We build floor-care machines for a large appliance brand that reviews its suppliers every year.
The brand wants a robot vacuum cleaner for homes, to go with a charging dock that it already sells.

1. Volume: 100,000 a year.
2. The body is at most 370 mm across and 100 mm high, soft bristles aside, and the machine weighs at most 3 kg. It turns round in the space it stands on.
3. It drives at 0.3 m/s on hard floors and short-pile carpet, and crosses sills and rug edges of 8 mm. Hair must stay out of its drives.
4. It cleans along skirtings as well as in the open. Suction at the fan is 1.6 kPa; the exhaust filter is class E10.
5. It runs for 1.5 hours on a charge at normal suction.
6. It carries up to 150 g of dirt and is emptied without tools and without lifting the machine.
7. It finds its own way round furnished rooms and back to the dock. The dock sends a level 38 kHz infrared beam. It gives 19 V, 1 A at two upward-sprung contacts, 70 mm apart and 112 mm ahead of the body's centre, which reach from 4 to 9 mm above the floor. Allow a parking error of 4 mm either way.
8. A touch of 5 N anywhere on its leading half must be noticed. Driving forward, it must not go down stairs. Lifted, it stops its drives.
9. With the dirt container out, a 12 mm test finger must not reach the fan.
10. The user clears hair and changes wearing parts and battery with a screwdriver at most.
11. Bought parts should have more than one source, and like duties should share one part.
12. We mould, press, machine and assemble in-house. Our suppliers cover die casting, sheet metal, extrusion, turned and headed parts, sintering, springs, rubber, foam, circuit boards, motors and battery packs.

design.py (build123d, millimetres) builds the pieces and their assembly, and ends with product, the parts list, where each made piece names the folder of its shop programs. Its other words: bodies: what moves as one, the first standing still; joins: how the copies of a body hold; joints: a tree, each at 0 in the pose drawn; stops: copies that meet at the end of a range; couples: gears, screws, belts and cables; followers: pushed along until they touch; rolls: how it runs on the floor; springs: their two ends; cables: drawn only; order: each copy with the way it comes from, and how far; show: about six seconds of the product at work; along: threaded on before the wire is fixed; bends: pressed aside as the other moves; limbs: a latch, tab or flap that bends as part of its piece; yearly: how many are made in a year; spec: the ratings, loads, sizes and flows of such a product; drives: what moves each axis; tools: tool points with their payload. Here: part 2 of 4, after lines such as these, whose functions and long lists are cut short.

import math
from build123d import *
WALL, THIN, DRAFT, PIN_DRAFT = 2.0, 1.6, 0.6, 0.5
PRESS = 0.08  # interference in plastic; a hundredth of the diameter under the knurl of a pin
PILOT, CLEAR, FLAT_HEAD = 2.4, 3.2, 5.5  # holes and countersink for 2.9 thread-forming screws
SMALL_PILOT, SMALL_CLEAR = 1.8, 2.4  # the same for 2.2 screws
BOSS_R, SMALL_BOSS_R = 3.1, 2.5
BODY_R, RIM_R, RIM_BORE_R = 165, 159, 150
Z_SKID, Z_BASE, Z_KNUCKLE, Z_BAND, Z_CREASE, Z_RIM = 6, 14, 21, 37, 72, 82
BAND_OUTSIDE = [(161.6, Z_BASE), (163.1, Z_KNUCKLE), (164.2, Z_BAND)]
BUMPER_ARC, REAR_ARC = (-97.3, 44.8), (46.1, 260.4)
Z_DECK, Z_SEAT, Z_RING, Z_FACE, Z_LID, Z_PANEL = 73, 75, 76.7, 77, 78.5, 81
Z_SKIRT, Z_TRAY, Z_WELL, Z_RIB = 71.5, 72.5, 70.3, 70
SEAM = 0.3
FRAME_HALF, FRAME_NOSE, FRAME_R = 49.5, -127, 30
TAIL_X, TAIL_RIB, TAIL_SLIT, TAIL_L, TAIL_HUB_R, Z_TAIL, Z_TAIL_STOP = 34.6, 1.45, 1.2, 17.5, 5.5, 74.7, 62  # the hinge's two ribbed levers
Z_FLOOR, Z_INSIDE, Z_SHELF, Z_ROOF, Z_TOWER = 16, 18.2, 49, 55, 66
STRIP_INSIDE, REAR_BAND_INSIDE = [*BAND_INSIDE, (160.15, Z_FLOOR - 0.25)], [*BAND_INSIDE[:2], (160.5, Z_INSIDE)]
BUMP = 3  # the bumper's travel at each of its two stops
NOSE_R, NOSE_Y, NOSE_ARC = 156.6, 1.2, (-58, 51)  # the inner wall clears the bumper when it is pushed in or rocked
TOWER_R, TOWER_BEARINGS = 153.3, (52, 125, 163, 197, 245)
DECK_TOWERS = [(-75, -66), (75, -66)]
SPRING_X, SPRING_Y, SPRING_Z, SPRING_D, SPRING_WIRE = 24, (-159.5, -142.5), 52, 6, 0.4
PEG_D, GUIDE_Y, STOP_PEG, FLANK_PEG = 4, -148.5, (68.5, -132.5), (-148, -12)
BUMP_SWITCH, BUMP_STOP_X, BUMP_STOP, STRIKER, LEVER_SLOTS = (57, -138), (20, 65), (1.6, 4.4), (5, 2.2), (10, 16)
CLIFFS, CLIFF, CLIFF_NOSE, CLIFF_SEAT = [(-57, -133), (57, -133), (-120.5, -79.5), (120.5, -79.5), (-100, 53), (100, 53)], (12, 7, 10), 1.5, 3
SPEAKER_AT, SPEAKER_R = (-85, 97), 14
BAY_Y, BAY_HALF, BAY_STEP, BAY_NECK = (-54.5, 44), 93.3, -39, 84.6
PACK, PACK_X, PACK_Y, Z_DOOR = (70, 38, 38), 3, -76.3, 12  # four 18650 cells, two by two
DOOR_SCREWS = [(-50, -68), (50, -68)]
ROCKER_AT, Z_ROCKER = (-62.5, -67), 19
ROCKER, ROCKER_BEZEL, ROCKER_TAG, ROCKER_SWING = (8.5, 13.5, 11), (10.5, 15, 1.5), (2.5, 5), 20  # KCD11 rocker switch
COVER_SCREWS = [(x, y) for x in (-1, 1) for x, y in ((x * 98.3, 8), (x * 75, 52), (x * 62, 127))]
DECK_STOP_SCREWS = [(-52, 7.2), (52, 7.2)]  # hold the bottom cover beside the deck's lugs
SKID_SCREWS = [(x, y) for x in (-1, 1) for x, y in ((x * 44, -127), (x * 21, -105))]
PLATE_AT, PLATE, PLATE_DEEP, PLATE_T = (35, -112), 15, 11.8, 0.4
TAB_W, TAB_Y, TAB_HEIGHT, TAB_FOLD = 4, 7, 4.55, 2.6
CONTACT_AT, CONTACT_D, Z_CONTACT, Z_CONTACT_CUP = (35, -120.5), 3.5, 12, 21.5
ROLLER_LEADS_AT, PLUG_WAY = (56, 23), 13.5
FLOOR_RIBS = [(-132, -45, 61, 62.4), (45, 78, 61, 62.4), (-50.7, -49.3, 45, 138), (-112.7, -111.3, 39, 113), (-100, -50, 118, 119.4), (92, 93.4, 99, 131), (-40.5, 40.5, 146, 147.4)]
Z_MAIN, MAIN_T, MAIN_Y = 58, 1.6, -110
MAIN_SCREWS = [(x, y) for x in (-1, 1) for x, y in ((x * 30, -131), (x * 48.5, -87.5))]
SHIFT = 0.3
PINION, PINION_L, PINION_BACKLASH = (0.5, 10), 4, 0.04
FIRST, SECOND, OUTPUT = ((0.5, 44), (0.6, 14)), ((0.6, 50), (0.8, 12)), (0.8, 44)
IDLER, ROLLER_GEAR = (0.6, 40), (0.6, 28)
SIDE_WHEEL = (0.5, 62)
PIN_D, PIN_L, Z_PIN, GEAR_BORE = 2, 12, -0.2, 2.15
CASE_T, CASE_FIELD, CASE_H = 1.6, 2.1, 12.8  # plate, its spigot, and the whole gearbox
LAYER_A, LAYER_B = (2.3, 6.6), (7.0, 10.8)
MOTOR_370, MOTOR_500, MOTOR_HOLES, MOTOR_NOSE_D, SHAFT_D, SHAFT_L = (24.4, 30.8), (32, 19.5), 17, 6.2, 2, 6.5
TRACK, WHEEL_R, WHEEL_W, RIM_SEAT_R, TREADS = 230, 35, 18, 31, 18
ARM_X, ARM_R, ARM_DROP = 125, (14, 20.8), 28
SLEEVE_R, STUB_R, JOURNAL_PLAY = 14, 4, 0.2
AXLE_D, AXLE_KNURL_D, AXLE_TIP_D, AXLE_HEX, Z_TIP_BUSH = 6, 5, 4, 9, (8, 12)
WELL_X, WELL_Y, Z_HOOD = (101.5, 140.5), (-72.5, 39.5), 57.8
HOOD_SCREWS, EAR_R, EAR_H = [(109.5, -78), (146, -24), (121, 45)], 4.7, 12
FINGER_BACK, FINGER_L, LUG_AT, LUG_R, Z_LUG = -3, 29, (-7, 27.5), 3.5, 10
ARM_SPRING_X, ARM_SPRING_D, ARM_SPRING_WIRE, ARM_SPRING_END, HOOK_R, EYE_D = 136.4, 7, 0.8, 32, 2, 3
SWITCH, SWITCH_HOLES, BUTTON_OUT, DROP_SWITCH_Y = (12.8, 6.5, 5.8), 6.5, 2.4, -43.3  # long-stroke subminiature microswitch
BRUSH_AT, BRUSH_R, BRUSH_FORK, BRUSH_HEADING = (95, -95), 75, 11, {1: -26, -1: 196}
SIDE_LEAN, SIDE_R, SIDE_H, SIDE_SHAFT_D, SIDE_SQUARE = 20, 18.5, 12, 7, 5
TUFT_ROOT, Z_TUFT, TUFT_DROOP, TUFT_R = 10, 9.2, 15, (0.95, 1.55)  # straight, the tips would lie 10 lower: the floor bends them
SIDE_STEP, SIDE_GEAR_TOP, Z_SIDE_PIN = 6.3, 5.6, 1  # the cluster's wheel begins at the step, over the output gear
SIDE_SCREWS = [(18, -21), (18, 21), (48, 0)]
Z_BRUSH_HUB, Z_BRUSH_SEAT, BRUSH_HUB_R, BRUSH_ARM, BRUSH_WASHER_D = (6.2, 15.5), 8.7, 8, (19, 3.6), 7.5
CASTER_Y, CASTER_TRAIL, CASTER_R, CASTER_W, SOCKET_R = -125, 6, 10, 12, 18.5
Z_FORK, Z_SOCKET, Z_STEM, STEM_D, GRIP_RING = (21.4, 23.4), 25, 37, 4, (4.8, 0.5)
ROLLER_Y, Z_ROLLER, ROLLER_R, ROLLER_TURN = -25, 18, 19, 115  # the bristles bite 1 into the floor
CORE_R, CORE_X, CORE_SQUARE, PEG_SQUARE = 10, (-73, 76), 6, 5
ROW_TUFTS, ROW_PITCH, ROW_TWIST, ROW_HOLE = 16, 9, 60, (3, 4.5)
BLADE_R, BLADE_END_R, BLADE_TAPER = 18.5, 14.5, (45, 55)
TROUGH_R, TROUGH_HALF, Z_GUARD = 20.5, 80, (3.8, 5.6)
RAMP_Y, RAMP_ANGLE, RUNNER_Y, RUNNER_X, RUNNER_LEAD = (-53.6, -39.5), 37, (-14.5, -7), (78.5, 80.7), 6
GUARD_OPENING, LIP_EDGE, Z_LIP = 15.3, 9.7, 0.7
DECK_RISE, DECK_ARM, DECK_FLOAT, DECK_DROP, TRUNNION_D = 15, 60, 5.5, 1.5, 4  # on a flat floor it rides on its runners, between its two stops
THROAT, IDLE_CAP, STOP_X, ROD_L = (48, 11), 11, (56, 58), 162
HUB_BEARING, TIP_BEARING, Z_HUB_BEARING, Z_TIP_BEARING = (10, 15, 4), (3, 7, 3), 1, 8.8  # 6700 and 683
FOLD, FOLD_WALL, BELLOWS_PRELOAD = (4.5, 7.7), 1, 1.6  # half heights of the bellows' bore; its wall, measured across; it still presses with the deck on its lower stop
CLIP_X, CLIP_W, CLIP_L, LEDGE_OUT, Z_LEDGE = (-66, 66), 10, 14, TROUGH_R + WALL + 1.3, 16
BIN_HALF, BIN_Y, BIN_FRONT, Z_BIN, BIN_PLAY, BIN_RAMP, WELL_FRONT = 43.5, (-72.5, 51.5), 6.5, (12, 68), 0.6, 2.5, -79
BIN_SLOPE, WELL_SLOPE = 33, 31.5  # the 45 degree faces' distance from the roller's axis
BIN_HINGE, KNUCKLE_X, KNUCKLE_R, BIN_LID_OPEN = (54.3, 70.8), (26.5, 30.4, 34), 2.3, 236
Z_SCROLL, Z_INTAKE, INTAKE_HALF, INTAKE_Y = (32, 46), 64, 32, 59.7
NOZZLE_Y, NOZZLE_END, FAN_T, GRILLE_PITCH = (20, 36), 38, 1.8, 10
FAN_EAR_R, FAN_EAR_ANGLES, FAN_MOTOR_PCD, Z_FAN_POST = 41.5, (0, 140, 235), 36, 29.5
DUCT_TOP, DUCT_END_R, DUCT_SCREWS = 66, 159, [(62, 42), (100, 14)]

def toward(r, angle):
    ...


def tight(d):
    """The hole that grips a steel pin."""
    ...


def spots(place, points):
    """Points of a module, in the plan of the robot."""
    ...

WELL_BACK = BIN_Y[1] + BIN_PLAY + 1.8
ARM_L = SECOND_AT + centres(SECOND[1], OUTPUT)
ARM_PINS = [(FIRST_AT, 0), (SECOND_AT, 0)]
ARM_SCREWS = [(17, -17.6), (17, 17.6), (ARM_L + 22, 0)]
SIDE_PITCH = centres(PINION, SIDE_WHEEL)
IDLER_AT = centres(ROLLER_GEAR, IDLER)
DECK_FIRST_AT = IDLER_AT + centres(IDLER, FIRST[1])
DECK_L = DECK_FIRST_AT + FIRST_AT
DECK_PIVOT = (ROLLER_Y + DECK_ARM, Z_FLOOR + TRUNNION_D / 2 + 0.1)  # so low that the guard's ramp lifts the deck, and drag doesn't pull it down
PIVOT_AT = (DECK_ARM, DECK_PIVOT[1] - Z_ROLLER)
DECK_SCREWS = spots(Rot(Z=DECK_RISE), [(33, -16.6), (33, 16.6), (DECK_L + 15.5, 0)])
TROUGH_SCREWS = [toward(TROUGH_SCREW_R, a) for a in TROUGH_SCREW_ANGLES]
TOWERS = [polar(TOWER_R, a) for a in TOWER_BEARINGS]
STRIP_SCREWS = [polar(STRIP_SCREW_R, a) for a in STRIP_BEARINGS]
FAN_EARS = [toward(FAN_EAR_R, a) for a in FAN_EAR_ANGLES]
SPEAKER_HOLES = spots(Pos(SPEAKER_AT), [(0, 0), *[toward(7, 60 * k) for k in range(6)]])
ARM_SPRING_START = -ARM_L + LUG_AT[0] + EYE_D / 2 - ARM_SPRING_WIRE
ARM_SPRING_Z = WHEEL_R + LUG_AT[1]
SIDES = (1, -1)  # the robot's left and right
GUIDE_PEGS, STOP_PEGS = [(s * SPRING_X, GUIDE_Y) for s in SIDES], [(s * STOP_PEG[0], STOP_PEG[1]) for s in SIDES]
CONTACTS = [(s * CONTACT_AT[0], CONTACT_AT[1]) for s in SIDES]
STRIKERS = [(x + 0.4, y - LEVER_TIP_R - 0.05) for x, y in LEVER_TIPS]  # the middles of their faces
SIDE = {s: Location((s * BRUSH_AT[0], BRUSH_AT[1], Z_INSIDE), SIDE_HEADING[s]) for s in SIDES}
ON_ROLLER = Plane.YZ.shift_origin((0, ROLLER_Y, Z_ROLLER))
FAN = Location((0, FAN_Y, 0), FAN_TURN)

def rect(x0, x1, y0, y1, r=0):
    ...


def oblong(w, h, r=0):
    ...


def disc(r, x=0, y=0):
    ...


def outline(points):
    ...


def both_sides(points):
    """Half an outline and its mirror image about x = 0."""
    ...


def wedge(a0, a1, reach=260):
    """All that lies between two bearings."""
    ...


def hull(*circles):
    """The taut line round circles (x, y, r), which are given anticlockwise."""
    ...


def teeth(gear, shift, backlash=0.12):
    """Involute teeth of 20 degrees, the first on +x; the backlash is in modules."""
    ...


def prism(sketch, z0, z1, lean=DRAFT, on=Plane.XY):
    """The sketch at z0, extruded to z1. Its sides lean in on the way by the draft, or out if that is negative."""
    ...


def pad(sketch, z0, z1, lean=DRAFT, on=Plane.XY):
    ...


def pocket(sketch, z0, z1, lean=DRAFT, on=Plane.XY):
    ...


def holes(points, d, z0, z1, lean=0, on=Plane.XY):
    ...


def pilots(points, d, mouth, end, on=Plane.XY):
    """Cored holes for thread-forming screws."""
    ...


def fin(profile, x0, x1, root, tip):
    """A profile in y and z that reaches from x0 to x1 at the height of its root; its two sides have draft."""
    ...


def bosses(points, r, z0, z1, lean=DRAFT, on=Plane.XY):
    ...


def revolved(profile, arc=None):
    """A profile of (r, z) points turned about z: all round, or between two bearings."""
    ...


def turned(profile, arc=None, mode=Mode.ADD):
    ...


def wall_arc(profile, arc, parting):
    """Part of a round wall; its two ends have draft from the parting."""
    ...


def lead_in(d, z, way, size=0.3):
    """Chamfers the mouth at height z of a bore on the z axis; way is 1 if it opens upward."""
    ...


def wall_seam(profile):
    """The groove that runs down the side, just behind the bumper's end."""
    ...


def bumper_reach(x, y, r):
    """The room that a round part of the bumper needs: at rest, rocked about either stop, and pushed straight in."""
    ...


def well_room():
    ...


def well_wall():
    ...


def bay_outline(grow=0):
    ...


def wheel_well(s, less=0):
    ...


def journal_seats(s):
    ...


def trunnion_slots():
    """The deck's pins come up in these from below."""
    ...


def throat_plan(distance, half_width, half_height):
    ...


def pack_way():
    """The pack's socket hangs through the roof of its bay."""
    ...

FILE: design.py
def make_chassis():
    nose = lambda less: disc(NOSE_R - less, 0, NOSE_Y)
    recesses = lambda grow: ([hull((x, y - 6, 4.8 + grow), (x, y + BUMP, 4.8 + grow)) for x, y in STRIP_SCREWS[:4]]
                             + [rect(s * SPRING_X - 3.7 - grow, s * SPRING_X + 3.7 + grow, -165, SPRING_Y[1] + grow) for s in SIDES])
    side_places = [p for s in SIDES for p in spots(SIDE[s], SIDE_SCREWS)]
    hood_posts = [(s * x, y) for s in SIDES for x, y in HOOD_SCREWS]
    pack_bay = lambda grow, back: rect(-BIN_HALF - 1.3 - grow, BIN_HALF + 1.3 + grow, PACK_Y - PACK[1] / 2 - 0.7 - grow, back, 4 + grow)
    with BuildPart() as part:
        # inner wall behind the bumper, with recesses for its screw towers and springs
        pad(nose(0) & wedge(*NOSE_ARC), Z_INSIDE, Z_SKIRT)
        add(prism(nose(2.7), Z_INSIDE, Z_SKIRT, -DRAFT).cut(*[prism(r, Z_SKIRT, Z_INSIDE, -DRAFT) for r in recesses(WALL + 0.1)]), mode=Mode.SUBTRACT)
        for recess in recesses(0.5):
            pocket(recess, Z_SKIRT, Z_INSIDE)
        # floor and black band
        pad(nose(0), Z_FLOOR, Z_INSIDE, 0)
        add(wall_arc([*BAND_OUTSIDE, *REAR_BAND_INSIDE, (150, Z_INSIDE), (150, Z_FLOOR), (159.8, Z_FLOOR), (159.8, Z_BASE)], REAR_ARC, Z_BAND))
        wall_seam([*[(r - SEAM, z) for r, z in BAND_OUTSIDE], (BODY_R + 1, Z_BAND), (BODY_R + 1, Z_BASE)])
        for x, y in STRIP_SCREWS:
            pocket(hull((x, y - 6, 5), (x, y + BUMP, 5)) if y < -100 else bumper_reach(x, y, 4.7), Z_FLOOR, Z_INSIDE, 0)
        for pegs, side, end in ((GUIDE_PEGS, 0.3, 0.4), (STOP_PEGS, 0.9, 0)):
            with Locations(pegs):
                pocket(rect(-PEG_D / 2 - side, PEG_D / 2 + side, -PEG_D / 2 - end, PEG_D / 2 + BUMP + end, 1), Z_FLOOR, Z_INSIDE, 0)
        pocket(bumper_reach(*FLANK_PEG, PEG_D / 2 + 0.4), Z_FLOOR, Z_INSIDE, 0)
        for (x, _), reach in zip(STRIKERS, LEVER_SLOTS):  # room for the switches' levers and their strikers
            pocket(rect(x - reach, x + STRIKER[0] / 2 + 1.2, -150, -133), Z_MAIN + 1, Z_SKIRT, -1)
        with Locations([Rot(Z=bearing - 180) for bearing in (66, 84, 100, 144, 180, 220, 257)]):  # ribs that locate the rear wall
            fin(outline([(158.4, Z_INSIDE), (161, Z_INSIDE), (163, Z_BAND), (162.4, Z_BAND), (162.3, Z_BAND + 2), (161.5, Z_BAND + 3), (159.8, Z_BAND + 3)]), -0.75, 0.75, Z_INSIDE, Z_TOWER)
        # deck bay and battery bay, open below; bin well, open above
        pad(bay_outline(WALL), Z_INSIDE, Z_ROOF)
        pad(pack_bay(WALL, 0) + rect(-BIN_HALF - 3.3, BIN_HALF + 3.3, -10, BIN_Y[1] + 2.9, 3), Z_INSIDE, Z_ROOF)
        pad(rect(-BIN_HALF - 2.7, BIN_HALF + 2.7, WELL_FRONT - 1.9, WELL_BACK, 3), Z_ROOF, Z_WELL)
        add(prism(bay_outline(), Z_FLOOR, Z_ROOF - WALL) - well_wall(), mode=Mode.SUBTRACT)
        add(well_wall() & prism(oblong(120, 160), Z_SKID, Z_FLOOR, 0))
        for x, y in DECK_STOP_SCREWS:
            pad(disc(BOSS_R + 0.1, x, y) + rect(math.copysign(BIN_HALF + 1.5, x), x, y - 0.2, y + 1.8), Z_FLOOR, Z_ROOF - WALL, -PIN_DRAFT)
        holes(DECK_STOP_SCREWS, 4, Z_ROOF, Z_INSIDE + 8, PIN_DRAFT)
        add(well_room(), mode=Mode.SUBTRACT)
        pocket(pack_bay(0, PACK_Y + PACK[1] / 2 + 0.7), Z_FLOOR, Z_ROOF - WALL)
        for s in SIDES:
            for y in (PACK_Y + 3, PACK_Y + 11):
                pad(rect(PACK_X + s * (PACK[0] / 2 + 0.3), s * (BIN_HALF + 2), y - 0.9, y + 0.9), Z_ROOF - WALL, Z_FLOOR, 0.5)
        pocket(pack_way(), Z_ROOF - WALL, Z_ROOF, 0)
        pocket(throat_plan(WELL_SLOPE - WALL / 2, THROAT[0] / 2 + 2.4, 6), Z_INSIDE, Z_ROOF - WALL, 0)
        pocket(rect(-KNUCKLE_X[2] - 0.5, KNUCKLE_X[2] + 0.5, BIN_Y[1] - 1, BIN_Y[1] + 5), Z_SCROLL[1] - 4, Z_SKIRT, -DRAFT)
        pocket(rect(-FRAME_HALF, FRAME_HALF, BIN_Y[1] - 4, BIN_Y[1] + 5), Z_TAIL_STOP, Z_SKIRT, -1)
        add(trunnion_slots(), mode=Mode.SUBTRACT)
        # lower halves of the wheel housings
        for s in SIDES:
            pad(wheel_well(s), WHEEL_R, Z_INSIDE, -DRAFT)
            pocket(wheel_well(s, WALL), WHEEL_R, Z_FLOOR, -DRAFT)
            journal_seats(s)
        bosses(hood_posts, BOSS_R, WHEEL_R, Z_INSIDE, -DRAFT)
        pilots(hood_posts, PILOT, WHEEL_R, Z_FLOOR)
        # caster socket
        with Locations((0, CASTER_Y)):
            turned([(0, Z_INSIDE), (SOCKET_R + WALL, Z_INSIDE), (SOCKET_R + WALL - 0.2, Z_SOCKET + 1), (SOCKET_R + 0.8, Z_SOCKET + WALL), (4.3, Z_SOCKET + WALL), (4.1, Z_STEM), (0, Z_STEM)])
            pocket(disc(SOCKET_R), Z_FLOOR, Z_SOCKET, 1)
            holes([(0, 0)], STEM_D + 0.25, Z_SOCKET, Z_STEM)
            lead_in(STEM_D + 0.25, Z_SOCKET, -1)
        # hollow towers for the top
        holes(TOWERS[:1], 10.6, Z_TOWER, Z_SKIRT, -1)
        bosses(TOWERS + DECK_TOWERS, 5.3, Z_INSIDE, Z_TOWER)
        holes(TOWERS + DECK_TOWERS, 7.3, Z_FLOOR, Z_TOWER - WALL, DRAFT)
        holes(TOWERS + DECK_TOWERS, CLEAR, Z_TOWER - WALL, Z_TOWER)
        # posts for the main board, the fan, the duct and the covers
        bosses(MAIN_SCREWS, 3.9, Z_INSIDE, Z_MAIN)
        for (x, y), r, top in [*((p, 3.8, Z_ROOF) for p in MAIN_SCREWS[1::2]), *((p, BOSS_R - 0.1, Z_INSIDE + 8) for p in DOOR_SCREWS)]:
            pad(rect(math.copysign(BIN_HALF + 2, x), x, y - r, y + r), Z_INSIDE, top)
        holes(MAIN_SCREWS, 4.2, Z_FLOOR, Z_MAIN - 9, DRAFT)
        pilots(MAIN_SCREWS, PILOT, Z_MAIN, Z_MAIN - 9)
        bosses(spots(FAN, FAN_EARS), BOSS_R + 0.3, Z_INSIDE, Z_FAN_POST)
        bosses(spots(FAN, DUCT_SCREWS) + SKID_SCREWS + DOOR_SCREWS + COVER_SCREWS, BOSS_R, Z_INSIDE, Z_INSIDE + 8)
        pilots(spots(FAN, FAN_EARS), PILOT, Z_FAN_POST, Z_FLOOR)
        pilots(spots(FAN, DUCT_SCREWS), PILOT, Z_INSIDE + 8, Z_FLOOR)
        pilots(SKID_SCREWS + DOOR_SCREWS + COVER_SCREWS + DECK_STOP_SCREWS, PILOT, Z_FLOOR, Z_INSIDE + 6.6)
        with Locations(FAN):
            pad(rect(NOZZLE_END - 2, NOZZLE_END - 0.2, NOZZLE_Y[0] - FAN_T, NOZZLE_Y[1] + FAN_T), Z_INSIDE, Z_SCROLL[0] - 0.4)
        # seats of the side gearboxes, the cliff sensors, the speaker, the charging contacts and the main switch
        holes(side_places, SMALL_CLEAR, Z_FLOOR, Z_INSIDE)
        holes([(s * BRUSH_AT[0], BRUSH_AT[1]) for s in SIDES], SIDE_SHAFT_D + 4.3, Z_FLOOR, Z_INSIDE)
        with Locations(CLIFFS):
            pad(oblong(CLIFF[0] + 3.2, CLIFF[1] + 3.2), Z_INSIDE, Z_FLOOR + CLIFF_SEAT, 0)
            pocket(oblong(CLIFF[0] + 0.2, CLIFF[1] + 0.2), Z_FLOOR, Z_FLOOR + CLIFF_SEAT, 0)
        with Locations(SPEAKER_AT):
            pad(disc(SPEAKER_R + THIN) - disc(SPEAKER_R + 0.1), Z_INSIDE, Z_INSIDE + 3, 0)
        holes(SPEAKER_HOLES, 3, Z_FLOOR, Z_INSIDE)
        bosses(CONTACTS, CONTACT_D / 2 + THIN, Z_FLOOR, Z_CONTACT)
        holes(CONTACTS, tight(CONTACT_D), Z_CONTACT, Z_INSIDE)
        with Locations(ROCKER_AT):
            pad(oblong(ROCKER_BEZEL[0] + 4.4, ROCKER_BEZEL[1] + 6.4, 1), Z_INSIDE, Z_ROCKER + THIN)
            pocket(oblong(ROCKER_BEZEL[0] + 1, ROCKER_BEZEL[1] + 3), Z_FLOOR, Z_ROCKER)
            pocket(oblong(ROCKER[0] + 0.2, ROCKER[1] + 0.2), Z_ROCKER, Z_ROCKER + THIN, 0)
        holes([ROLLER_LEADS_AT], PLUG_WAY, Z_ROOF - WALL, Z_ROOF)
        for x0, x1, y0, y1 in FLOOR_RIBS:
            pad(rect(x0, x1, y0, y1), Z_INSIDE, Z_INSIDE + 6)
    return part.part




def make_bottom_cover():
    """Closes the rear underside, is the deck's lower stop, and holds its pins up in their slots."""
    with BuildPart() as part:
        pad(disc(TOWER_R - 4.5) & (rect(-WELL_X[0] - 0.5, WELL_X[0] + 0.5, 2.5, 60, 3) + rect(-142, 142, WELL_Y[1] - 1, 147, 3)), Z_BASE, Z_FLOOR, 0)
        pocket(rect(-BIN_HALF - 2.6, BIN_HALF + 2.6, -10, BIN_Y[1] + 2.6, 3), Z_BASE, Z_FLOOR, 0)
        for s in SIDES:
            pocket(rect(s * (TROUGH_HALF - 3), s * (BAY_HALF - 0.1), -10, DECK_PIVOT[0] + 5, 2), Z_BASE, Z_FLOOR, 0)
        with Locations(COVER_SCREWS + DECK_STOP_SCREWS):
            turned([(0, Z_BASE), (FLAT_HEAD / 2, Z_BASE), (CLEAR / 2, Z_BASE + (FLAT_HEAD - CLEAR) / 2), (CLEAR / 2, Z_FLOOR), (0, Z_FLOOR)], mode=Mode.SUBTRACT)
        holes(SPEAKER_HOLES, 3, Z_BASE, Z_FLOOR)
        with Locations(CLIFFS[4:]):  # windows of the rear cliff sensors, with room for their barbs
            pocket(oblong(CLIFF[0] + 3, CLIFF[1] + 2, 1), Z_BASE, Z_FLOOR, 0)
    return part.part


def make_battery_door():
    half, deep = BIN_HALF + 1.3, PACK[1] / 2 + 0.7
    with BuildPart() as part:
        pad(oblong(2 * half + 3.2, 2 * deep + 3.2, 2.6), Z_FLOOR, Z_DOOR, 1)
        pad(oblong(2 * DOOR_SCREWS[1][0] + 9, 10, 4).moved(Pos(0, DOOR_SCREWS[1][1] - PACK_Y)), Z_FLOOR, Z_DOOR + WALL, 0)
        pocket(oblong(2 * half, 2 * deep, 1), Z_FLOOR, Z_DOOR + WALL, 1)
        holes([(x, y - PACK_Y) for x, y in DOOR_SCREWS], CLEAR, Z_DOOR, Z_FLOOR)
    return part.part


def make_charging_plate(folded=True):
    """Two tabs pass up through the skid and are folded over; a spring contact in the chassis presses on one."""
    t = PLATE_T
    y, top = TAB_Y, WALL + t / 2
    path = [(y + TAB_FOLD, top), (y, top), (y, t / 2)] if folded else [(y, TAB_HEIGHT), (y, t / 2)]
    with BuildLine(Plane.YZ) as middle:
        FilletPolyline(*both_sides(path), radius=1.5 * t)
    with BuildPart() as part:
        with BuildSketch(Plane(middle.line @ 0, x_dir=(1, 0, 0), z_dir=middle.line % 0)):
            Rectangle(TAB_W, t)
        sweep(path=middle.line)
        pad(oblong(PLATE, PLATE_DEEP, 0.6), 0, t, 0)
    return part.part


# Gears


def make_pinion():
    with BuildPart() as part:
        pad(teeth(PINION, SHIFT, PINION_BACKLASH), 0, PINION_L, 0)
        holes([(0, 0)], SHAFT_D, 0, PINION_L)
    return part.part


def spoked(r0, r1, z0, z1, spokes):
    """Cores a wheel out between hub and rim, and leaves ribs."""
    with BuildSketch() as cores:
        add(disc(r1) - disc(r0))
        with PolarLocations((r0 + r1) / 2, spokes):
            Rectangle(r1 - r0 + 2, 1.2, mode=Mode.SUBTRACT)
    pocket(cores.sketch, z0, z1, 0)


def make_first_gear():
    with BuildPart() as part:
        pad(teeth(FIRST[0], -SHIFT), LAYER_A[0], LAYER_A[1] - 1, 0)
        pad(teeth(FIRST[1], SHIFT), LAYER_A[1] - 1, LAYER_B[1], 0)
        spoked(3.2, 8.6, LAYER_A[0], LAYER_A[0] + 1.4, 3)
        holes([(0, 0)], GEAR_BORE, 0, CASE_H)
        lead_in(GEAR_BORE, LAYER_A[0], -1)
    return part.part


def make_second_gear():
    with BuildPart() as part:
        pad(teeth(SECOND[0], -SHIFT), *LAYER_B, 0)
        pad(teeth(SECOND[1], SHIFT), LAYER_A[0], LAYER_B[0], 0)
        spoked(3.2, 12.2, LAYER_B[1], LAYER_B[1] - 1.9, 6)
        holes([(0, 0)], GEAR_BORE, 0, CASE_H)
        lead_in(GEAR_BORE, LAYER_A[0], -1)
    return part.part


def make_output_gear():
    with BuildPart() as part:
        pad(teeth(OUTPUT, -SHIFT), *LAYER_A, 0)
        spoked(4.6, 14.2, LAYER_A[1], LAYER_A[1] - 2.1, 6)
        pad(disc(4.5), LAYER_A[1], Z_TIP_BUSH[0] - 0.2, 0)
        holes([(0, 0)], AXLE_KNURL_D - 0.08, 0, CASE_H)
        lead_in(AXLE_KNURL_D, LAYER_A[0], -1)
    return part.part


def make_idler():
    with BuildPart() as part:
        pad(teeth(IDLER, -SHIFT), *LAYER_B, 0)
        spoked(2.8, 9.2, LAYER_B[1], LAYER_B[1] - 1.9, 4)
        pad(disc(2.8), LAYER_B[0], LAYER_A[0])
        holes([(0, 0)], GEAR_BORE, 0, CASE_H)
        lead_in(GEAR_BORE, LAYER_A[0], -1)
    return part.part


def make_roller_gear():
    """Runs in a sealed bearing at its hub, which has a square socket for the roller, and in a second one inside its rim."""
    hub, tip, shoulder = (HUB_BEARING[0] + 0.04) / 2, (TIP_BEARING[0] + 0.02) / 2, Z_HUB_BEARING + HUB_BEARING[2]
    web, end = Z_TIP_BEARING - 0.3, Z_TIP_BEARING + TIP_BEARING[2] + 0.3
    with BuildPart() as part:
        pad(teeth(ROLLER_GEAR, SHIFT), *LAYER_B, 0)
        holes([(0, 0)], TIP_BEARING[1] + 3.6, web, LAYER_B[1])
        turned([(0, -0.5), (hub - 0.3, -0.5), (hub, -0.2), (hub, shoulder), (hub + 0.7, shoulder), (hub + 0.75, LAYER_B[0]), (0, LAYER_B[0])])
        turned([(0, web), (tip + 0.6, web), (tip + 0.6, Z_TIP_BEARING), (tip, Z_TIP_BEARING), (tip, end - 0.3), (tip - 0.3, end), (0, end)])
        pocket(oblong(PEG_SQUARE + 0.25, PEG_SQUARE + 0.25), -0.5, LAYER_B[0] - 0.5)
        lead_in(PEG_SQUARE + 0.25, -0.5, -1, 0.5)
    return part.part


def make_side_cluster():
    with BuildPart() as part:
        pad(teeth(SIDE_WHEEL, -SHIFT), SIDE_STEP, SIDE_H - 2.7, 0)
        spoked(2.4, 13.2, SIDE_H - 2.7, SIDE_H - 4, 3)
        pad(disc(2.3), SIDE_H - 2.7, SIDE_H - 2, 0)
        pad(teeth(PINION, SHIFT), LAYER_A[0], SIDE_STEP, 0)
        holes([(0, 0)], GEAR_BORE, 0, SIDE_H)
    return part.part


def make_side_gear():
    """Output gear and shaft in one; a steel pin in its top is the second journal and takes the floor's thrust.
    The square drives the brush; the screw seats on its end and carries no torque."""
    neck, end = Z_BRUSH_HUB[1] - Z_INSIDE, Z_BRUSH_SEAT - Z_INSIDE
    with BuildPart() as part:
        pad(teeth(SIDE_WHEEL, -SHIFT), LAYER_A[0], SIDE_GEAR_TOP, 0)
        spoked(3, 13.2, SIDE_GEAR_TOP, SIDE_GEAR_TOP - 1.5, 3)
        pad(disc(SIDE_SHAFT_D / 2), LAYER_A[0], neck, 0)
        pad(oblong(SIDE_SQUARE, SIDE_SQUARE, 0.8), neck, end, 0.5)
        holes([(0, 0)], tight(PIN_D), SIDE_GEAR_TOP, Z_SIDE_PIN)
        pilots([(0, 0)], SMALL_PILOT, end, neck + 2.2)
    return part.part


# Drive wheels. An arm's origin is the middle of its motor's face; x runs to the axle and z outward.


def motor_seat(x, y, z0, z1, turn=90):
    holes([(x, y)], MOTOR_NOSE_D + 0.15, z0, z1)
    holes(spots(Pos(x, y), [toward(MOTOR_HOLES / 2, turn + a) for a in (0, 180)]), CLEAR, z0, z1)


def gearbox_plate(shape, screws, pins):
    """The flat half of a gearbox: a spigot for its cover, and seats for the gears' pins."""
    pad(shape(0), 0, CASE_T, 0)
    bosses(screws, SMALL_BOSS_R + 0.2, 0, CASE_T, 0)
    pad(shape(THIN + 0.1), CASE_T, CASE_FIELD, 0)
    holes(screws, 2 * SMALL_BOSS_R + 0.7, CASE_T, CASE_FIELD)
    holes(screws, SMALL_CLEAR, 0, CASE_T)
    holes(pins, tight(PIN_D), 0, CASE_FIELD)


def gearbox_cover(shape, screws, pins, pin_foot=0):
    pad(shape(0), CASE_T, CASE_H)
    pocket(shape(THIN), CASE_T, LAYER_B[1] + 0.2)
    bosses(screws, SMALL_BOSS_R + 0.2, CASE_T, CASE_H)
    pilots(screws, SMALL_PILOT, CASE_T, CASE_H - THIN)
    holes(pins, PIN_D + 0.05, LAYER_B[1], pin_foot + PIN_L)


def arm_outline(less):
    return hull((0, 0, ARM_R[0] - less), (ARM_L, 0, ARM_R[1] - less))


def make_left_arm_case():
    end, collar = WELL_X[0] - 1 - ARM_X, WELL_X[0] + WALL + 0.3 - ARM_X
    with BuildPart() as part:
        gearbox_plate(arm_outline, ARM_SCREWS, ARM_PINS)
        # motor sleeve, which is the inner journal, with two thrust ribs
        pad(disc(SLEEVE_R), end, 0, -0.5)
        pad(oblong(1.8, 2 * SLEEVE_R + 3.6), 0, collar, 0.5)
        bosses(ARM_PINS, 2.1, 0, Z_PIN - 1, 0)
        pocket(disc(MOTOR_370[0] / 2 + 0.1), 0, end, -0.5)
        holes(ARM_PINS, tight(PIN_D), Z_PIN, CASE_FIELD)
        motor_seat(0, 0, 0, CASE_FIELD)
        # seat of the axle's bush
        with Locations((ARM_L, 0)):
            pad(disc(6.4), 0, -6)
            holes([(0, 0)], 9 - PRESS, -3, CASE_FIELD)
            holes([(0, 0)], 9 - PRESS, -3, -6, -1)
            lead_in(9, CASE_FIELD, 1)
        # the finger that stops the drop and presses the switch
        with BuildSketch() as finger:
            Polygon((FINGER_BACK, 0), (FINGER_BACK, FINGER_L), (FINGER_BACK - 4.5, FINGER_L), (FINGER_BACK - 10.5, 0), align=None)
            fillet(finger.vertices().group_by(Axis.Y)[-1], 0.4)
        pad(finger.sketch - disc(SLEEVE_R - 1), CASE_T, -1.4, 0)
    return part.part


def spring_lug():
    x, y = LUG_AT
    return hull((x, y, LUG_R), (x - 0.5, 12, LUG_R + 0.5)) - arm_outline(THIN - 0.4)


def make_left_arm_cover():
    with BuildPart() as part:
        gearbox_cover(arm_outline, ARM_SCREWS, ARM_PINS, Z_PIN)
        pad(disc(STUB_R + 2), CASE_H, CASE_H + 0.4, 0)
        pad(disc(STUB_R), CASE_H, WELL_X[1] - ARM_X, 0)
        holes([(0, 0)], 2 * STUB_R - 3.6, WELL_X[1] - ARM_X, CASE_H)
        with Locations((ARM_L, 0)):
            pad(disc(5.2), CASE_H - 1, Z_TIP_BUSH[0], 0)
            holes([(0, 0)], 7 - PRESS, *Z_TIP_BUSH)
            holes([(0, 0)], AXLE_TIP_D + 0.8, Z_TIP_BUSH[1], CASE_H)
            lead_in(7, Z_TIP_BUSH[0], -1)
        # eye for the spring, on a buttress
        pad(spring_lug(), Z_LUG, CASE_H, 0)
        pad(spring_lug() & arm_outline(-0.3), Z_LUG, CASE_T)
        holes([LUG_AT], EYE_D, 0, CASE_H)
    return part.part


def make_right_arm_case():
    with BuildPart() as part:
        mirror(make_left_arm_case(), Plane.XZ)
    return part.part


def make_right_arm_cover():
    with BuildPart() as part:
        mirror(make_left_arm_cover(), Plane.XZ)
    return part.part


def make_left_wheel_hood(staked=True):
    """Upper half of the wheel housing. Its roof is the arm's upper stop, and its window's edge the lower one."""
    roof, mid = Z_HOOD - WALL, TRACK / 2
    arch = lambda less: prism(rect(mid - 11.8 + less, mid + 11.8 - less, -40, 40), roof - 1, Z_DECK, 1) & prism(disc(WHEEL_R + 2.7 - less, 0, WHEEL_R), 90, 140, 0, Plane.YZ)
    drop = math.radians(ARM_DROP)
    stop = -ARM_L + FINGER_BACK / math.cos(drop) + (Z_HOOD - WHEEL_R) * math.tan(drop)
    with BuildPart() as part:
        pad(wheel_well(1), WHEEL_R, Z_HOOD)
        add(arch(0))
        for (x, y), (dx, dy) in zip(HOOD_SCREWS, ((0, 7), (-7, 0), (0, -7))):  # walled ears carry the wheel's load to the screws
            ear = lambda less: hull((x, y, EAR_R - less), (x + dx, y + dy, EAR_R - less))
            add(prism(ear(0), WHEEL_R, WHEEL_R + EAR_H) - prism(ear(1.6), WHEEL_R + WALL, Z_HOOD, -DRAFT))
        pocket(wheel_well(1, WALL), WHEEL_R, roof)
        add(arch(1.7), mode=Mode.SUBTRACT)
        journal_seats(1)
        holes(HOOD_SCREWS, CLEAR, WHEEL_R, WHEEL_R + WALL)
        pocket(rect(ARM_X - 2, WELL_X[1] - WALL - 0.3, -ARM_L - 11.5, stop), roof - 0.5, Z_HOOD, 0)
        # two pegs are heat-staked over the switch
        pegs, top = [(ARM_X + 0.2 + s * SWITCH_HOLES / 2, DROP_SWITCH_Y + SWITCH[1] - 1.6) for s in SIDES], Z_HOOD + SWITCH[2]
        bosses(pegs, 0.9, Z_HOOD, top if staked else top + 1.4, 0)
        if staked:
            bosses(pegs, 1.4, top, top + 0.58, 0)
        # post for the spring's loop
        y = ARM_SPRING_END - ARM_SPRING_WIRE / 2 - HOOK_R
        pad(disc(HOOK_R, ARM_SPRING_X, y), Z_HOOD, ARM_SPRING_Z + 5)
        pad(rect(ARM_SPRING_X - 0.9, ARM_SPRING_X + 0.9, y, y + 7.5), Z_HOOD, ARM_SPRING_Z - 0.6)
    return part.part


def make_right_wheel_hood(staked=True):
    with BuildPart() as part:
        mirror(make_left_wheel_hood(staked), Plane.YZ)
    return part.part


WHEEL_Z = (TRACK / 2 - WHEEL_W / 2 - ARM_X, TRACK / 2 + WHEEL_W / 2 - ARM_X)
AXLE_HEAD = (WHEEL_Z[0] + 0.3, WHEEL_Z[0] + 3.3)


def hexagon(across):
    with BuildSketch() as sketch:
        RegularPolygon(across / 2, 6, major_radius=False)
    return sketch.sketch


def make_wheel():
    z0, z1 = WHEEL_Z
    r = RIM_SEAT_R
    with BuildPart() as part:
        turned([(0, z0), (r - 0.2, z0), (r, z1), (r - 1.7, z1), (r - 2, z0 + WALL), (7.1, z0 + WALL), (7, z0 + 5.3), (5.1, z0 + 5.3), (5, -6.3), (0, -6.3)])
        with PolarLocations(0, 6):
            pad(rect(6.5, r - 1, -0.65, 0.65), z0 + WALL, z0 + 8)
        pocket(hexagon(AXLE_HEX + 0.15), z0, AXLE_HEAD[1], PIN_DRAFT)
        holes([(0, 0)], AXLE_D - 0.04 - PRESS, z0, AXLE_HEAD[1] + 6)
        holes([(0, 0)], AXLE_D - 0.04 - PRESS, AXLE_HEAD[1] + 6, 0, -1)
        lead_in(AXLE_D - 0.1, AXLE_HEAD[1], -1)
        holes([toward(20, 30 + 60 * k) for k in range(6)], 9, z0, z0 + WALL)
    return part.part


def make_tyre():
    """Two staggered rows of blocks, moulded over the wheel."""
    z0, z1 = WHEEL_Z
    mid, pitch = (z0 + z1) / 2, 360 / TREADS
    with BuildPart() as part:
        turned([(RIM_SEAT_R - 0.2, z0), (WHEEL_R - 0.8, z0), (WHEEL_R, z0 + 0.8), (WHEEL_R, z1 - 0.8), (WHEEL_R - 0.8, z1), (RIM_SEAT_R, z1)])
        for z, turn in ((z0, 0), (z1, pitch / 2)):
            with PolarLocations(0, TREADS, turn + pitch / 4):
                pocket(rect(WHEEL_R - 1.8, WHEEL_R + 1, -2.2, 2.2), z, mid, 1)
    return part.part


def axle_profile(stock=0):
    """Bush journal, knurl for the gear, and tip journal; the journals' play comes off the shaft."""
    journal, tip = (AXLE_D - 0.04) / 2 + stock, (AXLE_TIP_D - 0.04) / 2 + stock
    return [(journal, AXLE_HEAD[1]), (journal, LAYER_A[0] - 0.4), (AXLE_KNURL_D / 2, LAYER_A[0]), (AXLE_KNURL_D / 2, Z_TIP_BUSH[0] - 0.7), (tip, Z_TIP_BUSH[0] - 0.3), (tip, CASE_H - 0.7), (tip - 0.4, CASE_H - 0.3), (0, CASE_H - 0.3)]


def make_axle():
    with BuildPart() as part:
        turned([(0, AXLE_HEAD[1]), *axle_profile()])
        pad(hexagon(AXLE_HEX), *AXLE_HEAD, 0)
    return part.part


def make_arm_spring():
    """The coils as a tube, and a loop at each end; its length runs to the middle of the loops' wire."""
    r, length = (ARM_SPRING_D - ARM_SPRING_WIRE) / 2, ARM_SPRING_END - ARM_SPRING_START
    with BuildPart() as part:
        pad(disc(ARM_SPRING_D / 2) - disc(ARM_SPRING_D / 2 - ARM_SPRING_WIRE), 4.7, length - 4.7, 0)
        with Locations([Location((0, 0, z), (90, 0, 0)) for z in (r, length - r)]):
            Torus(r, ARM_SPRING_WIRE / 2)
        add(prism(disc(ARM_SPRING_D), 0, length, 0), mode=Mode.INTERSECT)
    return part.part


def make_bumper_spring():
    with BuildPart() as part:
        pad(disc(SPRING_D / 2) - disc(SPRING_D / 2 - SPRING_WIRE), 0, SPRING_Y[1] - SPRING_Y[0], 0)
    return part.part


# Side brushes. A gearbox's origin is on the brush's axis, on the chassis floor; x runs to the motor.


def side_outline(less):
    return hull((0, 0, SIDE_R - less), (2 * SIDE_PITCH, 0, SIDE_R - less))


def make_side_cover():
    with BuildPart() as part:
        pad(side_outline(0), 0, CASE_T, 0)
        bosses(SIDE_SCREWS[:2], SMALL_BOSS_R + 0.4, 0, CASE_T, 0)
        pad(side_outline(THIN + 0.1), CASE_T, CASE_FIELD, 0)
        holes(SIDE_SCREWS, 2 * SMALL_BOSS_R + 1.1, CASE_T, CASE_FIELD)
        holes(SIDE_SCREWS, SMALL_CLEAR, 0, CASE_FIELD)
        pad(disc(SIDE_SHAFT_D / 2 + WALL), 0, Z_BRUSH_HUB[1] + 0.25 - Z_INSIDE)
        holes([(0, 0)], SIDE_SHAFT_D + 0.1, -6, CASE_FIELD)
        lead_in(SIDE_SHAFT_D + 0.1, CASE_FIELD, 1)
        holes([(SIDE_PITCH, 0)], tight(PIN_D), 0, CASE_FIELD)
    return part.part


def make_side_case():
    with BuildPart() as part:
        pad(side_outline(0), CASE_T, SIDE_H)
        pocket(side_outline(THIN), CASE_T, SIDE_H - 1.8)
        bosses(SIDE_SCREWS, SMALL_BOSS_R + 0.4, CASE_T, SIDE_H, 0.5)
        pilots(SIDE_SCREWS, SMALL_PILOT, CASE_T, SIDE_H - THIN)
        bosses([(0, 0)], 2.3, SIDE_H, Z_SIDE_PIN + PIN_L + 1.4, 0)
        holes([(0, 0)], PIN_D + 0.05, 0, Z_SIDE_PIN + PIN_L + 0.1)
        lead_in(PIN_D + 0.05, SIDE_H - 1.8, -1)
        bosses([(SIDE_PITCH, 0)], 1.9, SIDE_H, SIDE_H + 1, 0)
        holes([(SIDE_PITCH, 0)], PIN_D + 0.05, 0, PIN_L)
        motor_seat(2 * SIDE_PITCH, 0, SIDE_H - 1.8, SIDE_H)
    return part.part


TUFTS = [Rot(Z=120 * k + s * BRUSH_FORK) for k in range(3) for s in SIDES]

def make_tuft(bent=True):
    """It leaves the hub's arm straight and is bent onto the floor; r is counted from the brush's axis, and z from the floor."""
    slope, clamp = math.tan(math.radians(TUFT_DROOP)), BRUSH_ARM[0] + 4
    straight = lambda r: Z_TUFT - (r - TUFT_ROOT) * slope
    rise = straight(clamp) - TUFT_R[1]
    sag = lambda r: max(1 - (r - clamp) * slope / (3 * rise), 0)
    rings = [(TUFT_ROOT, Z_TUFT, slope, TUFT_R[0])]
    for k in range(6):
        r, half = clamp + k * (BRUSH_R - clamp) / 5, TUFT_R[0] + k * (TUFT_R[1] - TUFT_R[0]) / 5
        rings.append((r, TUFT_R[1] + rise * sag(r) ** 3, slope * sag(r) ** 2, half) if bent else (r, straight(r), slope, half))
    with BuildPart() as part:
        loft([Plane((r, 0, z), x_dir=(0, 1, 0), z_dir=(1, 0, -fall)) * disc(half) for r, z, fall, half in rings], ruled=True)
    return part.part


def brush_cone(low, high, reach):
    """A conical layer that follows the tufts' roots."""
    z = lambda r: Z_TUFT - (r - TUFT_ROOT) * math.tan(math.radians(TUFT_DROOP))
    return revolved([(4, z(4) + low), (reach, z(reach) + low), (reach, z(reach) + high), (4, z(4) + high)])


def make_brush_hub():
    """Three soft arms slope down from a hub that stands above the skid's underside; each is moulded over two tufts."""
    (z0, z1), (reach, t) = Z_BRUSH_HUB, BRUSH_ARM
    arm = prism(hull((0, 0, 4), (*toward(reach, -BRUSH_FORK), 2.2), (*toward(reach, BRUSH_FORK), 2.2)), 0, z1, 0) & brush_cone(-t / 2, t / 2, 30)
    with BuildPart() as part:
        with PolarLocations(0, 3):
            add(arm)
        turned([(0, z0), (BRUSH_HUB_R - 2, z0), (BRUSH_HUB_R, z0 + 1.5), (BRUSH_HUB_R, Z_TUFT + 1.5), (5.3, Z_TUFT + 3.3), (5.1, z1), (0, z1)])
        pocket(oblong(SIDE_SQUARE + 0.1, SIDE_SQUARE + 0.1, 0.8), z1, Z_BRUSH_SEAT, 0.5)
        holes([(0, 0)], BRUSH_WASHER_D + 0.4, z0, Z_BRUSH_SEAT)
        add([place * make_tuft() for place in TUFTS], mode=Mode.SUBTRACT)
    return part.part


# Caster


def make_caster_fork():
    z0, z1 = Z_FORK
    cheek = hull((CASTER_TRAIL, CASTER_R, 3.8), (9, z0 - 0.5, 1.5), (-9, z0 - 0.5, 1.5))
    with BuildPart() as part:
        pad(disc(SOCKET_R - 1.2), z0, z1, 0)
        pad(disc(4.2), z1, Z_SOCKET - 0.1, 0)
        for s in SIDES:
            add(prism(cheek, 0, s * 12, 0, Plane.YZ) & prism(rect(s * (CASTER_W / 2 + 0.15), s * (CASTER_W / 2 + 2.8), -15, 15), z0 + 1, 0))
        holes([(CASTER_TRAIL, CASTER_R)], tight(3), -10, 10, on=Plane.YZ)
        holes([(0, 0)], tight(STEM_D), z0, Z_SOCKET)
    return part.part


def make_caster_roller():
    h = CASTER_W / 2
    with BuildPart() as part:
        with BuildSketch(Plane.XZ):
            with BuildLine():
                ThreePointArc((CASTER_R - 1.4, -h), (CASTER_R, 0), (CASTER_R - 1.4, h))
                Polyline((CASTER_R - 1.4, h), (7.3, h), (7.2, 1), (3.4, 1), (3.3, h), (1.6, h), (1.6, -h), (3.3, -h), (3.4, -1), (7.2, -1), (7.3, -h), (CASTER_R - 1.4, -h))
            make_face()
        revolve(axis=Axis.Z)
    return part.part


STEM_GROOVE, STEM_GROOVE_D = (Z_STEM + 0.05, Z_STEM + 0.7), 3.2  # its grip ring shrinks into it, so the caster pulls out by hand for cleaning
STEM_PROFILE = [(0, Z_FORK[0] - 1.2), (3, Z_FORK[0] - 1.2), (3.3, Z_FORK[0] - 0.9), (3.3, Z_FORK[0]), (STEM_D / 2, Z_FORK[0]), (STEM_D / 2, Z_STEM + 2), (STEM_D / 2 - 0.4, Z_STEM + 2.4), (0, Z_STEM + 2.4)]


def make_caster_stem():
    with BuildPart() as part:
        turned(STEM_PROFILE)
        pocket(disc(STEM_D) - disc(STEM_GROOVE_D / 2), *STEM_GROOVE, 0)
    return part.part


# Brush deck. Its end pieces have their origin on the roller's axis, at the trough's end; their x is the robot's y.


def ramp_top(y):
    """The height of the upper face of the guard's ramp."""
    angle = math.radians(RAMP_ANGLE)
    return Z_GUARD[0] + (RAMP_Y[1] - y) * math.tan(angle) + (Z_GUARD[1] - Z_GUARD[0]) / math.cos(angle)


RAMP_KNEE = RAMP_Y[1] + (ramp_top(RAMP_Y[1]) - Z_GUARD[1]) / math.tan(math.radians(RAMP_ANGLE))
FOOT, LEDGE = Z_GUARD[1] - Z_ROLLER, Z_LEDGE - Z_ROLLER
CLIP_ROOT = {1: Z_GUARD[1], -1: ramp_top(ROLLER_Y - LEDGE_OUT - 0.8)}  # behind and ahead of the roller


def trough_section(grow):
    """An arch with a flat at 45 degrees behind, for the throat. Its outside is widest at the ledge, and its front stands on the guard's ramp."""
    r = TROUGH_R + grow
    flat = r * math.tan(math.radians(22.5))
    skirt = [(-r - 0.3, FOOT), (r + 0.3, FOOT)]
    if grow:
        skirt = [(-r - 0.25, LEDGE), (-r - 0.2, ramp_top(ROLLER_Y - r - 0.2) - Z_ROLLER), (RAMP_KNEE - ROLLER_Y, FOOT), (r + 0.15, FOOT), (r + 0.25, LEDGE)]
    with BuildSketch() as sketch:
        with BuildLine():
            arch = CenterArc((0, 0), r, 90, 89)
            Polyline(arch @ 1, *skirt, (r, flat), (flat, r), (0, r))
        make_face()
    return sketch.sketch


def make_trough():
    outer = TROUGH_R + WALL
    drop = math.radians(DECK_FLOAT)
    top = DECK_PIVOT[1] + (Z_ROOF - WALL - DECK_PIVOT[1] - (DECK_PIVOT[0] - ROLLER_Y + 1) * math.sin(drop)) / math.cos(drop)
    root, toe = [(y, Z_FLOOR + (DECK_PIVOT[0] - y) * math.tan(math.radians(DECK_DROP))) for y in (ROLLER_Y + outer - 1, 10)]
    with BuildPart() as part:
        pad(trough_section(WALL), -TROUGH_HALF, TROUGH_HALF, 0, ON_ROLLER)
        for s in SIDES:
            for (y, z), foot in zip(TROUGH_SCREWS, (18.7, LEDGE)):
                boss = prism(hull((y, z, SMALL_BOSS_R), (y, foot, 2.7)), s * (TROUGH_HALF - 9), s * TROUGH_HALF, 0, ON_ROLLER)
                add(boss & prism(rect(s * (TROUGH_HALF - 7.4), s * 90, -60, 10), Z_LEDGE, Z_ROOF))
            pilots(TROUGH_SCREWS, SMALL_PILOT, s * TROUGH_HALF, s * (TROUGH_HALF - 5.8), ON_ROLLER)
            # stops: a rib that meets the bay's roof, and a lug that meets the bottom cover
            pad(rect(s * STOP_X[0], s * STOP_X[1], ROLLER_Y - 1, ROLLER_Y + 1), top, Z_ROLLER + TROUGH_R, -1)
            fin(outline([root, toe, (toe[0], toe[1] + 2), (root[0], root[1] + 11)]), s * STOP_X[0], s * STOP_X[1], Z_FLOOR, Z_ROOF)
            # ribs, over which the guard's arms snap
            with Locations([(x, ROLLER_Y) for x in CLIP_X]):
                pad(rect(-1.5, 1.5, s * (TROUGH_R - 3), s * (LEDGE_OUT - 0.1)), Z_LEDGE, CLIP_ROOT[s] + CLIP_L, PIN_DRAFT)
        pocket(trough_section(0), -TROUGH_HALF, TROUGH_HALF, 0, ON_ROLLER)
        pocket(throat_plan(TROUGH_R + WALL / 2, THROAT[0] / 2, 4.3), Z_ROLLER, Z_ROOF, 0)
    return part.part


def deck_outline(less):
    roller, idler, motor = (0, 0, 11.6 - less), (*toward(IDLER_AT, DECK_RISE), 15 - less), (*toward(DECK_L, DECK_RISE), 14.4 - less)
    return hull(roller, idler, motor, idler)


DECK_PINS = [toward(IDLER_AT, DECK_RISE), toward(DECK_FIRST_AT, DECK_RISE)]
DECK_MOTOR = toward(DECK_L, DECK_RISE)


def trough_end():
    return trough_section(WALL) + [hull((y, z, SMALL_BOSS_R + 0.2), (0.7 * y, 0.7 * z, 4)) for y, z in TROUGH_SCREWS]


def make_gear_plate():
    with BuildPart() as part:
        pad(trough_end(), 0, CASE_T, 0)
        gearbox_plate(deck_outline, DECK_SCREWS, DECK_PINS)
        pad(disc(2.2, *DECK_PINS[1]) - disc(MOTOR_370[0] / 2 + 0.1, *DECK_MOTOR), 0, -1, 0)
        holes(TROUGH_SCREWS, SMALL_CLEAR, 0, CASE_T)
        motor_seat(*DECK_MOTOR, 0, CASE_FIELD, DECK_RISE + 90)
        # seat of the sealed bearing that shuts the gears off from the trough
        mouth = Z_HUB_BEARING + HUB_BEARING[2]
        pad(disc(HUB_BEARING[1] / 2 + 1.7), CASE_FIELD, mouth)
        holes([(0, 0)], HUB_BEARING[1] - PRESS, Z_HUB_BEARING, mouth)
        holes([(0, 0)], HUB_BEARING[1] - 1.6, 0, Z_HUB_BEARING)
        lead_in(HUB_BEARING[1], mouth, 1)
    return part.part


def pivot_seat(way):
    """Cores a pivot boss, and leaves a seat for the deck's pin at its outer end."""
    with Locations(PIVOT_AT):
        holes([(0, 0)], TRUNNION_D + 0.6, 0, way * (CASE_H - 5), DRAFT)
        holes([(0, 0)], tight(TRUNNION_D), way * (CASE_H - 5), way * CASE_H)
        lead_in(TRUNNION_D, way * CASE_H, way)


def make_gear_cover():
    seat = Z_TIP_BEARING + TIP_BEARING[2]
    with BuildPart() as part:
        gearbox_cover(deck_outline, DECK_SCREWS, DECK_PINS)
        pad(disc(TIP_BEARING[1] / 2 + 1.4), CASE_H - 1, Z_TIP_BEARING, 0)
        holes([(0, 0)], tight(TIP_BEARING[1]), Z_TIP_BEARING, seat)
        holes([(0, 0)], TIP_BEARING[1] - 1.6, seat, CASE_H)
        lead_in(TIP_BEARING[1], Z_TIP_BEARING, -1)
        pad(hull((*PIVOT_AT, TRUNNION_D), (*DECK_MOTOR, TRUNNION_D)) - deck_outline(THIN - 0.4), CASE_T, CASE_H)
        pivot_seat(1)
    return part.part


def make_idle_arm():
    half = IDLE_CAP / 2 + 0.1
    with BuildPart() as part:
        pad(trough_end() + hull((12, 5, 8), (*PIVOT_AT, TRUNNION_D + 0.3)), 0, -WALL, 0)
        pad(rect(-half - THIN, half + THIN, -half, half + THIN), -WALL, -5, 0)
        pocket(rect(-half, half, FOOT, half), 0, -5, 0)
        holes(TROUGH_SCREWS, SMALL_CLEAR, -WALL, 0)
        bosses([PIVOT_AT], TRUNNION_D, -CASE_H, -WALL, -DRAFT)
        pivot_seat(-1)
    return part.part


LIP_KEYS = [(x, ROLLER_Y + GUARD_OPENING + 3) for x in range(-48, 49, 24)]


def barb_rooms():
    """The windows in the guard under its barbs."""
    return [prism(rect(x - CLIP_W / 2, x + CLIP_W / 2, ROLLER_Y + s * (LEDGE_OUT - 2.7), ROLLER_Y + s * (LEDGE_OUT + 0.1)), Z_GUARD[0], CLIP_ROOT[s], 0) for x in CLIP_X for s in SIDES]


def make_guard():
    """Keeps the roller in. Its ramp lifts the deck over an edge, and its two runners set how far the bristles bite.
    Four long arms snap over the trough's ribs; their 45 degree barbs let go to a pull of about 8 N each."""
    (z0, z1), (tip, foot), back = Z_GUARD, RAMP_Y, ROLLER_Y + LEDGE_OUT + 2.3
    plate = outline([(foot, z0), (back, z0), (back, z1), (RAMP_KNEE, z1), (tip, ramp_top(tip)), (tip, ramp_top(tip) - ramp_top(foot) + z0)])
    runner = outline([(RUNNER_Y[0] - RUNNER_LEAD, z0), (RUNNER_Y[0], 0), (RUNNER_Y[1], 0), (RUNNER_Y[1] + RUNNER_LEAD, z0)])
    with BuildPart() as part:
        pad(plate, -TROUGH_HALF - WALL, TROUGH_HALF + CASE_T, 0, Plane.YZ)
        pad(rect(-TROUGH_HALF - 9.2, -70, ROLLER_Y - 6, ROLLER_Y + 6, 1.5), z0, z1, 0)
        pocket(rect(CORE_X[0] - 3, CORE_X[1] + 2, ROLLER_Y - GUARD_OPENING, ROLLER_Y + GUARD_OPENING, 2), z0, Z_LEDGE, 0)
        pad(rect(-TROUGH_HALF - 4.2, -TROUGH_HALF - 2.4, ROLLER_Y - 4, ROLLER_Y + 4), z1, Z_ROLLER - IDLE_CAP / 2 - 0.05)
        pad(rect(-TROUGH_HALF - 9, -TROUGH_HALF - 7.1, ROLLER_Y - 4, ROLLER_Y + 4), z1, Z_ROLLER)
        for s in SIDES:
            fin(runner, s * RUNNER_X[0], s * RUNNER_X[1], z0, 0)
            root = CLIP_ROOT[s]
            at = lambda out, up: (ROLLER_Y + s * (LEDGE_OUT + out), root + up)
            with BuildSketch() as clip:
                Polygon(at(0.1, -1), at(2.2, -0.9), at(2.2, 0.4 - 0.4 * s), at(1.5, 1.2 - 0.4 * s), at(1.2, CLIP_L + 3), at(0.3, CLIP_L + 3), at(-0.9, CLIP_L + 0.95),
                        at(-0.9, CLIP_L + 0.7), at(-0.05, CLIP_L - 0.15), at(0.1, 0), align=None)
            for x in CLIP_X:
                fin(clip.sketch, x - CLIP_W / 2, x + CLIP_W / 2, root - 1, root + CLIP_L + 3)
        add(barb_rooms(), mode=Mode.SUBTRACT)
        holes(LIP_KEYS, 2.4, z0, z1)
    return part.part


def make_guard_lip():
    """A soft dustpan that follows the bristles' circle and stays just off the floor."""
    z0, y, edge = Z_GUARD[0], LIP_KEYS[0][1], ROLLER_Y + LIP_EDGE
    with BuildPart() as part:
        pad(outline([(edge, Z_LIP), (edge + 1.1, Z_LIP), (y - 3.3, z0 - 1), (y + 2.5, z0 - 1), (y + 2.5, z0), (y - 3.9, z0)]), *CORE_X, 0, Plane.YZ)
        bosses(LIP_KEYS, 1.2, *Z_GUARD, 0)
    return part.part


def make_bellows():
    """Two soft folds press on the trough's flat and follow its float. A groove holds it in the well's slope, and a lip seals on the bin."""
    start, under, flange = TROUGH_R + WALL - BELLOWS_PRELOAD, WELL_SLOPE - WALL, WELL_SLOPE + 0.7
    waist, crest = FOLD
    folds = [(start + k * (under - 0.3 - start) / 4, FOLD[1 - k % 2]) for k in range(5)]
    ring = lambda h: oblong(THROAT[0] - THROAT[1] + 2 * h + 1, 2 * h, h - waist + 2)
    tube = lambda rings, grow=0: loft([Pos(Z=z) * ring(h + grow) for z, h in rings], ruled=True, mode=Mode.PRIVATE)
    lip = [(flange, crest), (BIN_SLOPE + 0.4, crest + 1.6)]
    with BuildPart() as part:
        add(tube(folds, FOLD_WALL) - tube(folds))
        pad(ring(crest + FOLD_WALL) - ring(6.4), under - 0.6, under, 0)
        pad(ring(7.3) - ring(6.4), under, WELL_SLOPE, 0)
        pad(ring(10.5) - ring(6.4), WELL_SLOPE, flange, 0)
        add(tube(lip, FOLD_WALL) - tube(lip))
    return part.part


# The roller lies along z, which is the robot's x.

ROD_START = -TROUGH_HALF - 5.2  # a steel rod runs through the core and holds both ends on by its knurls
STRIP_FOOT = [(CORE_R - 3.6, 1.9), (CORE_R - 1.6, 1.9), (CORE_R - 1.3, 1.1)]  # the tee slot that takes a strip


def strip_section(less, tip, half):
    points = [(r + less * (k == 0) - less * (k > 0), h - less) for k, (r, h) in enumerate(STRIP_FOOT)] + [(CORE_R, STRIP_FOOT[-1][1] - less), (tip, half)]
    return outline([*points, *[(r, -h) for r, h in reversed(points)]])


def roller_section():
    with BuildSketch() as sketch:
        Circle(CORE_R)
        Rectangle(CORE_SQUARE, CORE_SQUARE, mode=Mode.SUBTRACT)
        with PolarLocations(0, 2):
            add(strip_section(0, CORE_R + 1, 1.1), mode=Mode.SUBTRACT)
    return sketch.sketch


def tuft_seats():
    """Two rows, each a V whose ends lead, so that they sweep the dirt in to the throat. A seat's z points out of the core."""
    seats = []
    for row in range(2):
        for k in range(ROW_TUFTS):
            z = sum(CORE_X) / 2 + (k + row / 2 + 0.25 - ROW_TUFTS / 2) * ROW_PITCH
            angle = 90 + 180 * row + ROW_TWIST * (abs(z) / (ROW_TUFTS * ROW_PITCH / 2) - 0.5)
            seats.append(Location((0, 0, z), angle) * Plane.YZ.offset(CORE_R).location)
    return seats


TUFT_SEATS = tuft_seats()


def make_roller_core():
    d, deep = ROW_HOLE
    with BuildPart() as part:
        pad(roller_section(), *CORE_X, 0)
        with Locations(TUFT_SEATS):
            turned([(0, 1), (d / 2, 1), (d / 2, -deep), (0, -deep - 0.3 * d)], mode=Mode.SUBTRACT)
    return part.part


def make_roller_blade():
    """Its fin points along y, and is cut back at both ends, where the side brushes' tips pass under it."""
    half = [(CORE_X[1], 0), (CORE_X[1], BLADE_END_R), (BLADE_TAPER[1], BLADE_END_R), (BLADE_TAPER[0], BLADE_R)]
    with BuildPart() as part:
        pad(Rot(Z=90) * strip_section(0.1, BLADE_R, 0.4), CORE_X[0] + 0.1, CORE_X[1] - 0.1, 0)
        add(prism(outline([(r, z) for z, r in both_sides(half)]), -CORE_R, CORE_R, 0, Plane.YZ), mode=Mode.INTERSECT)
    return part.part


def make_roller_tuft():
    """Its root is stapled into the core, and its bristles spread."""
    root, deep, out = (ROW_HOLE[0] + 0.06) / 2, ROW_HOLE[1], ROLLER_R - CORE_R - 0.15
    with BuildPart() as part:
        turned([(0, -deep), (root, -deep), (root, 0), (2.2, out), (0, out)])
    return part.part


def make_drive_end():
    x = CORE_X[1]
    with BuildPart() as part:
        pad(disc(CORE_R + 1), x, x + WALL, 0)
        pad(oblong(CORE_SQUARE + PRESS, CORE_SQUARE + PRESS, 0.5), x, x - 3, 0)
        pad(oblong(CORE_SQUARE - 0.1, CORE_SQUARE - 0.1, 0.5), x - 3, x - 9, 1)
        pad(oblong(PEG_SQUARE, PEG_SQUARE, 0.6), x + WALL, TROUGH_HALF + 3.5, 1)
        holes([(0, 0)], 3.4, x - 9, x - 6, PIN_DRAFT)
        holes([(0, 0)], tight(3), x - 6, ROD_START + ROD_L)
        holes([(0, 0)], 2.4, TROUGH_HALF + 3.5, x + WALL, PIN_DRAFT)
    return part.part
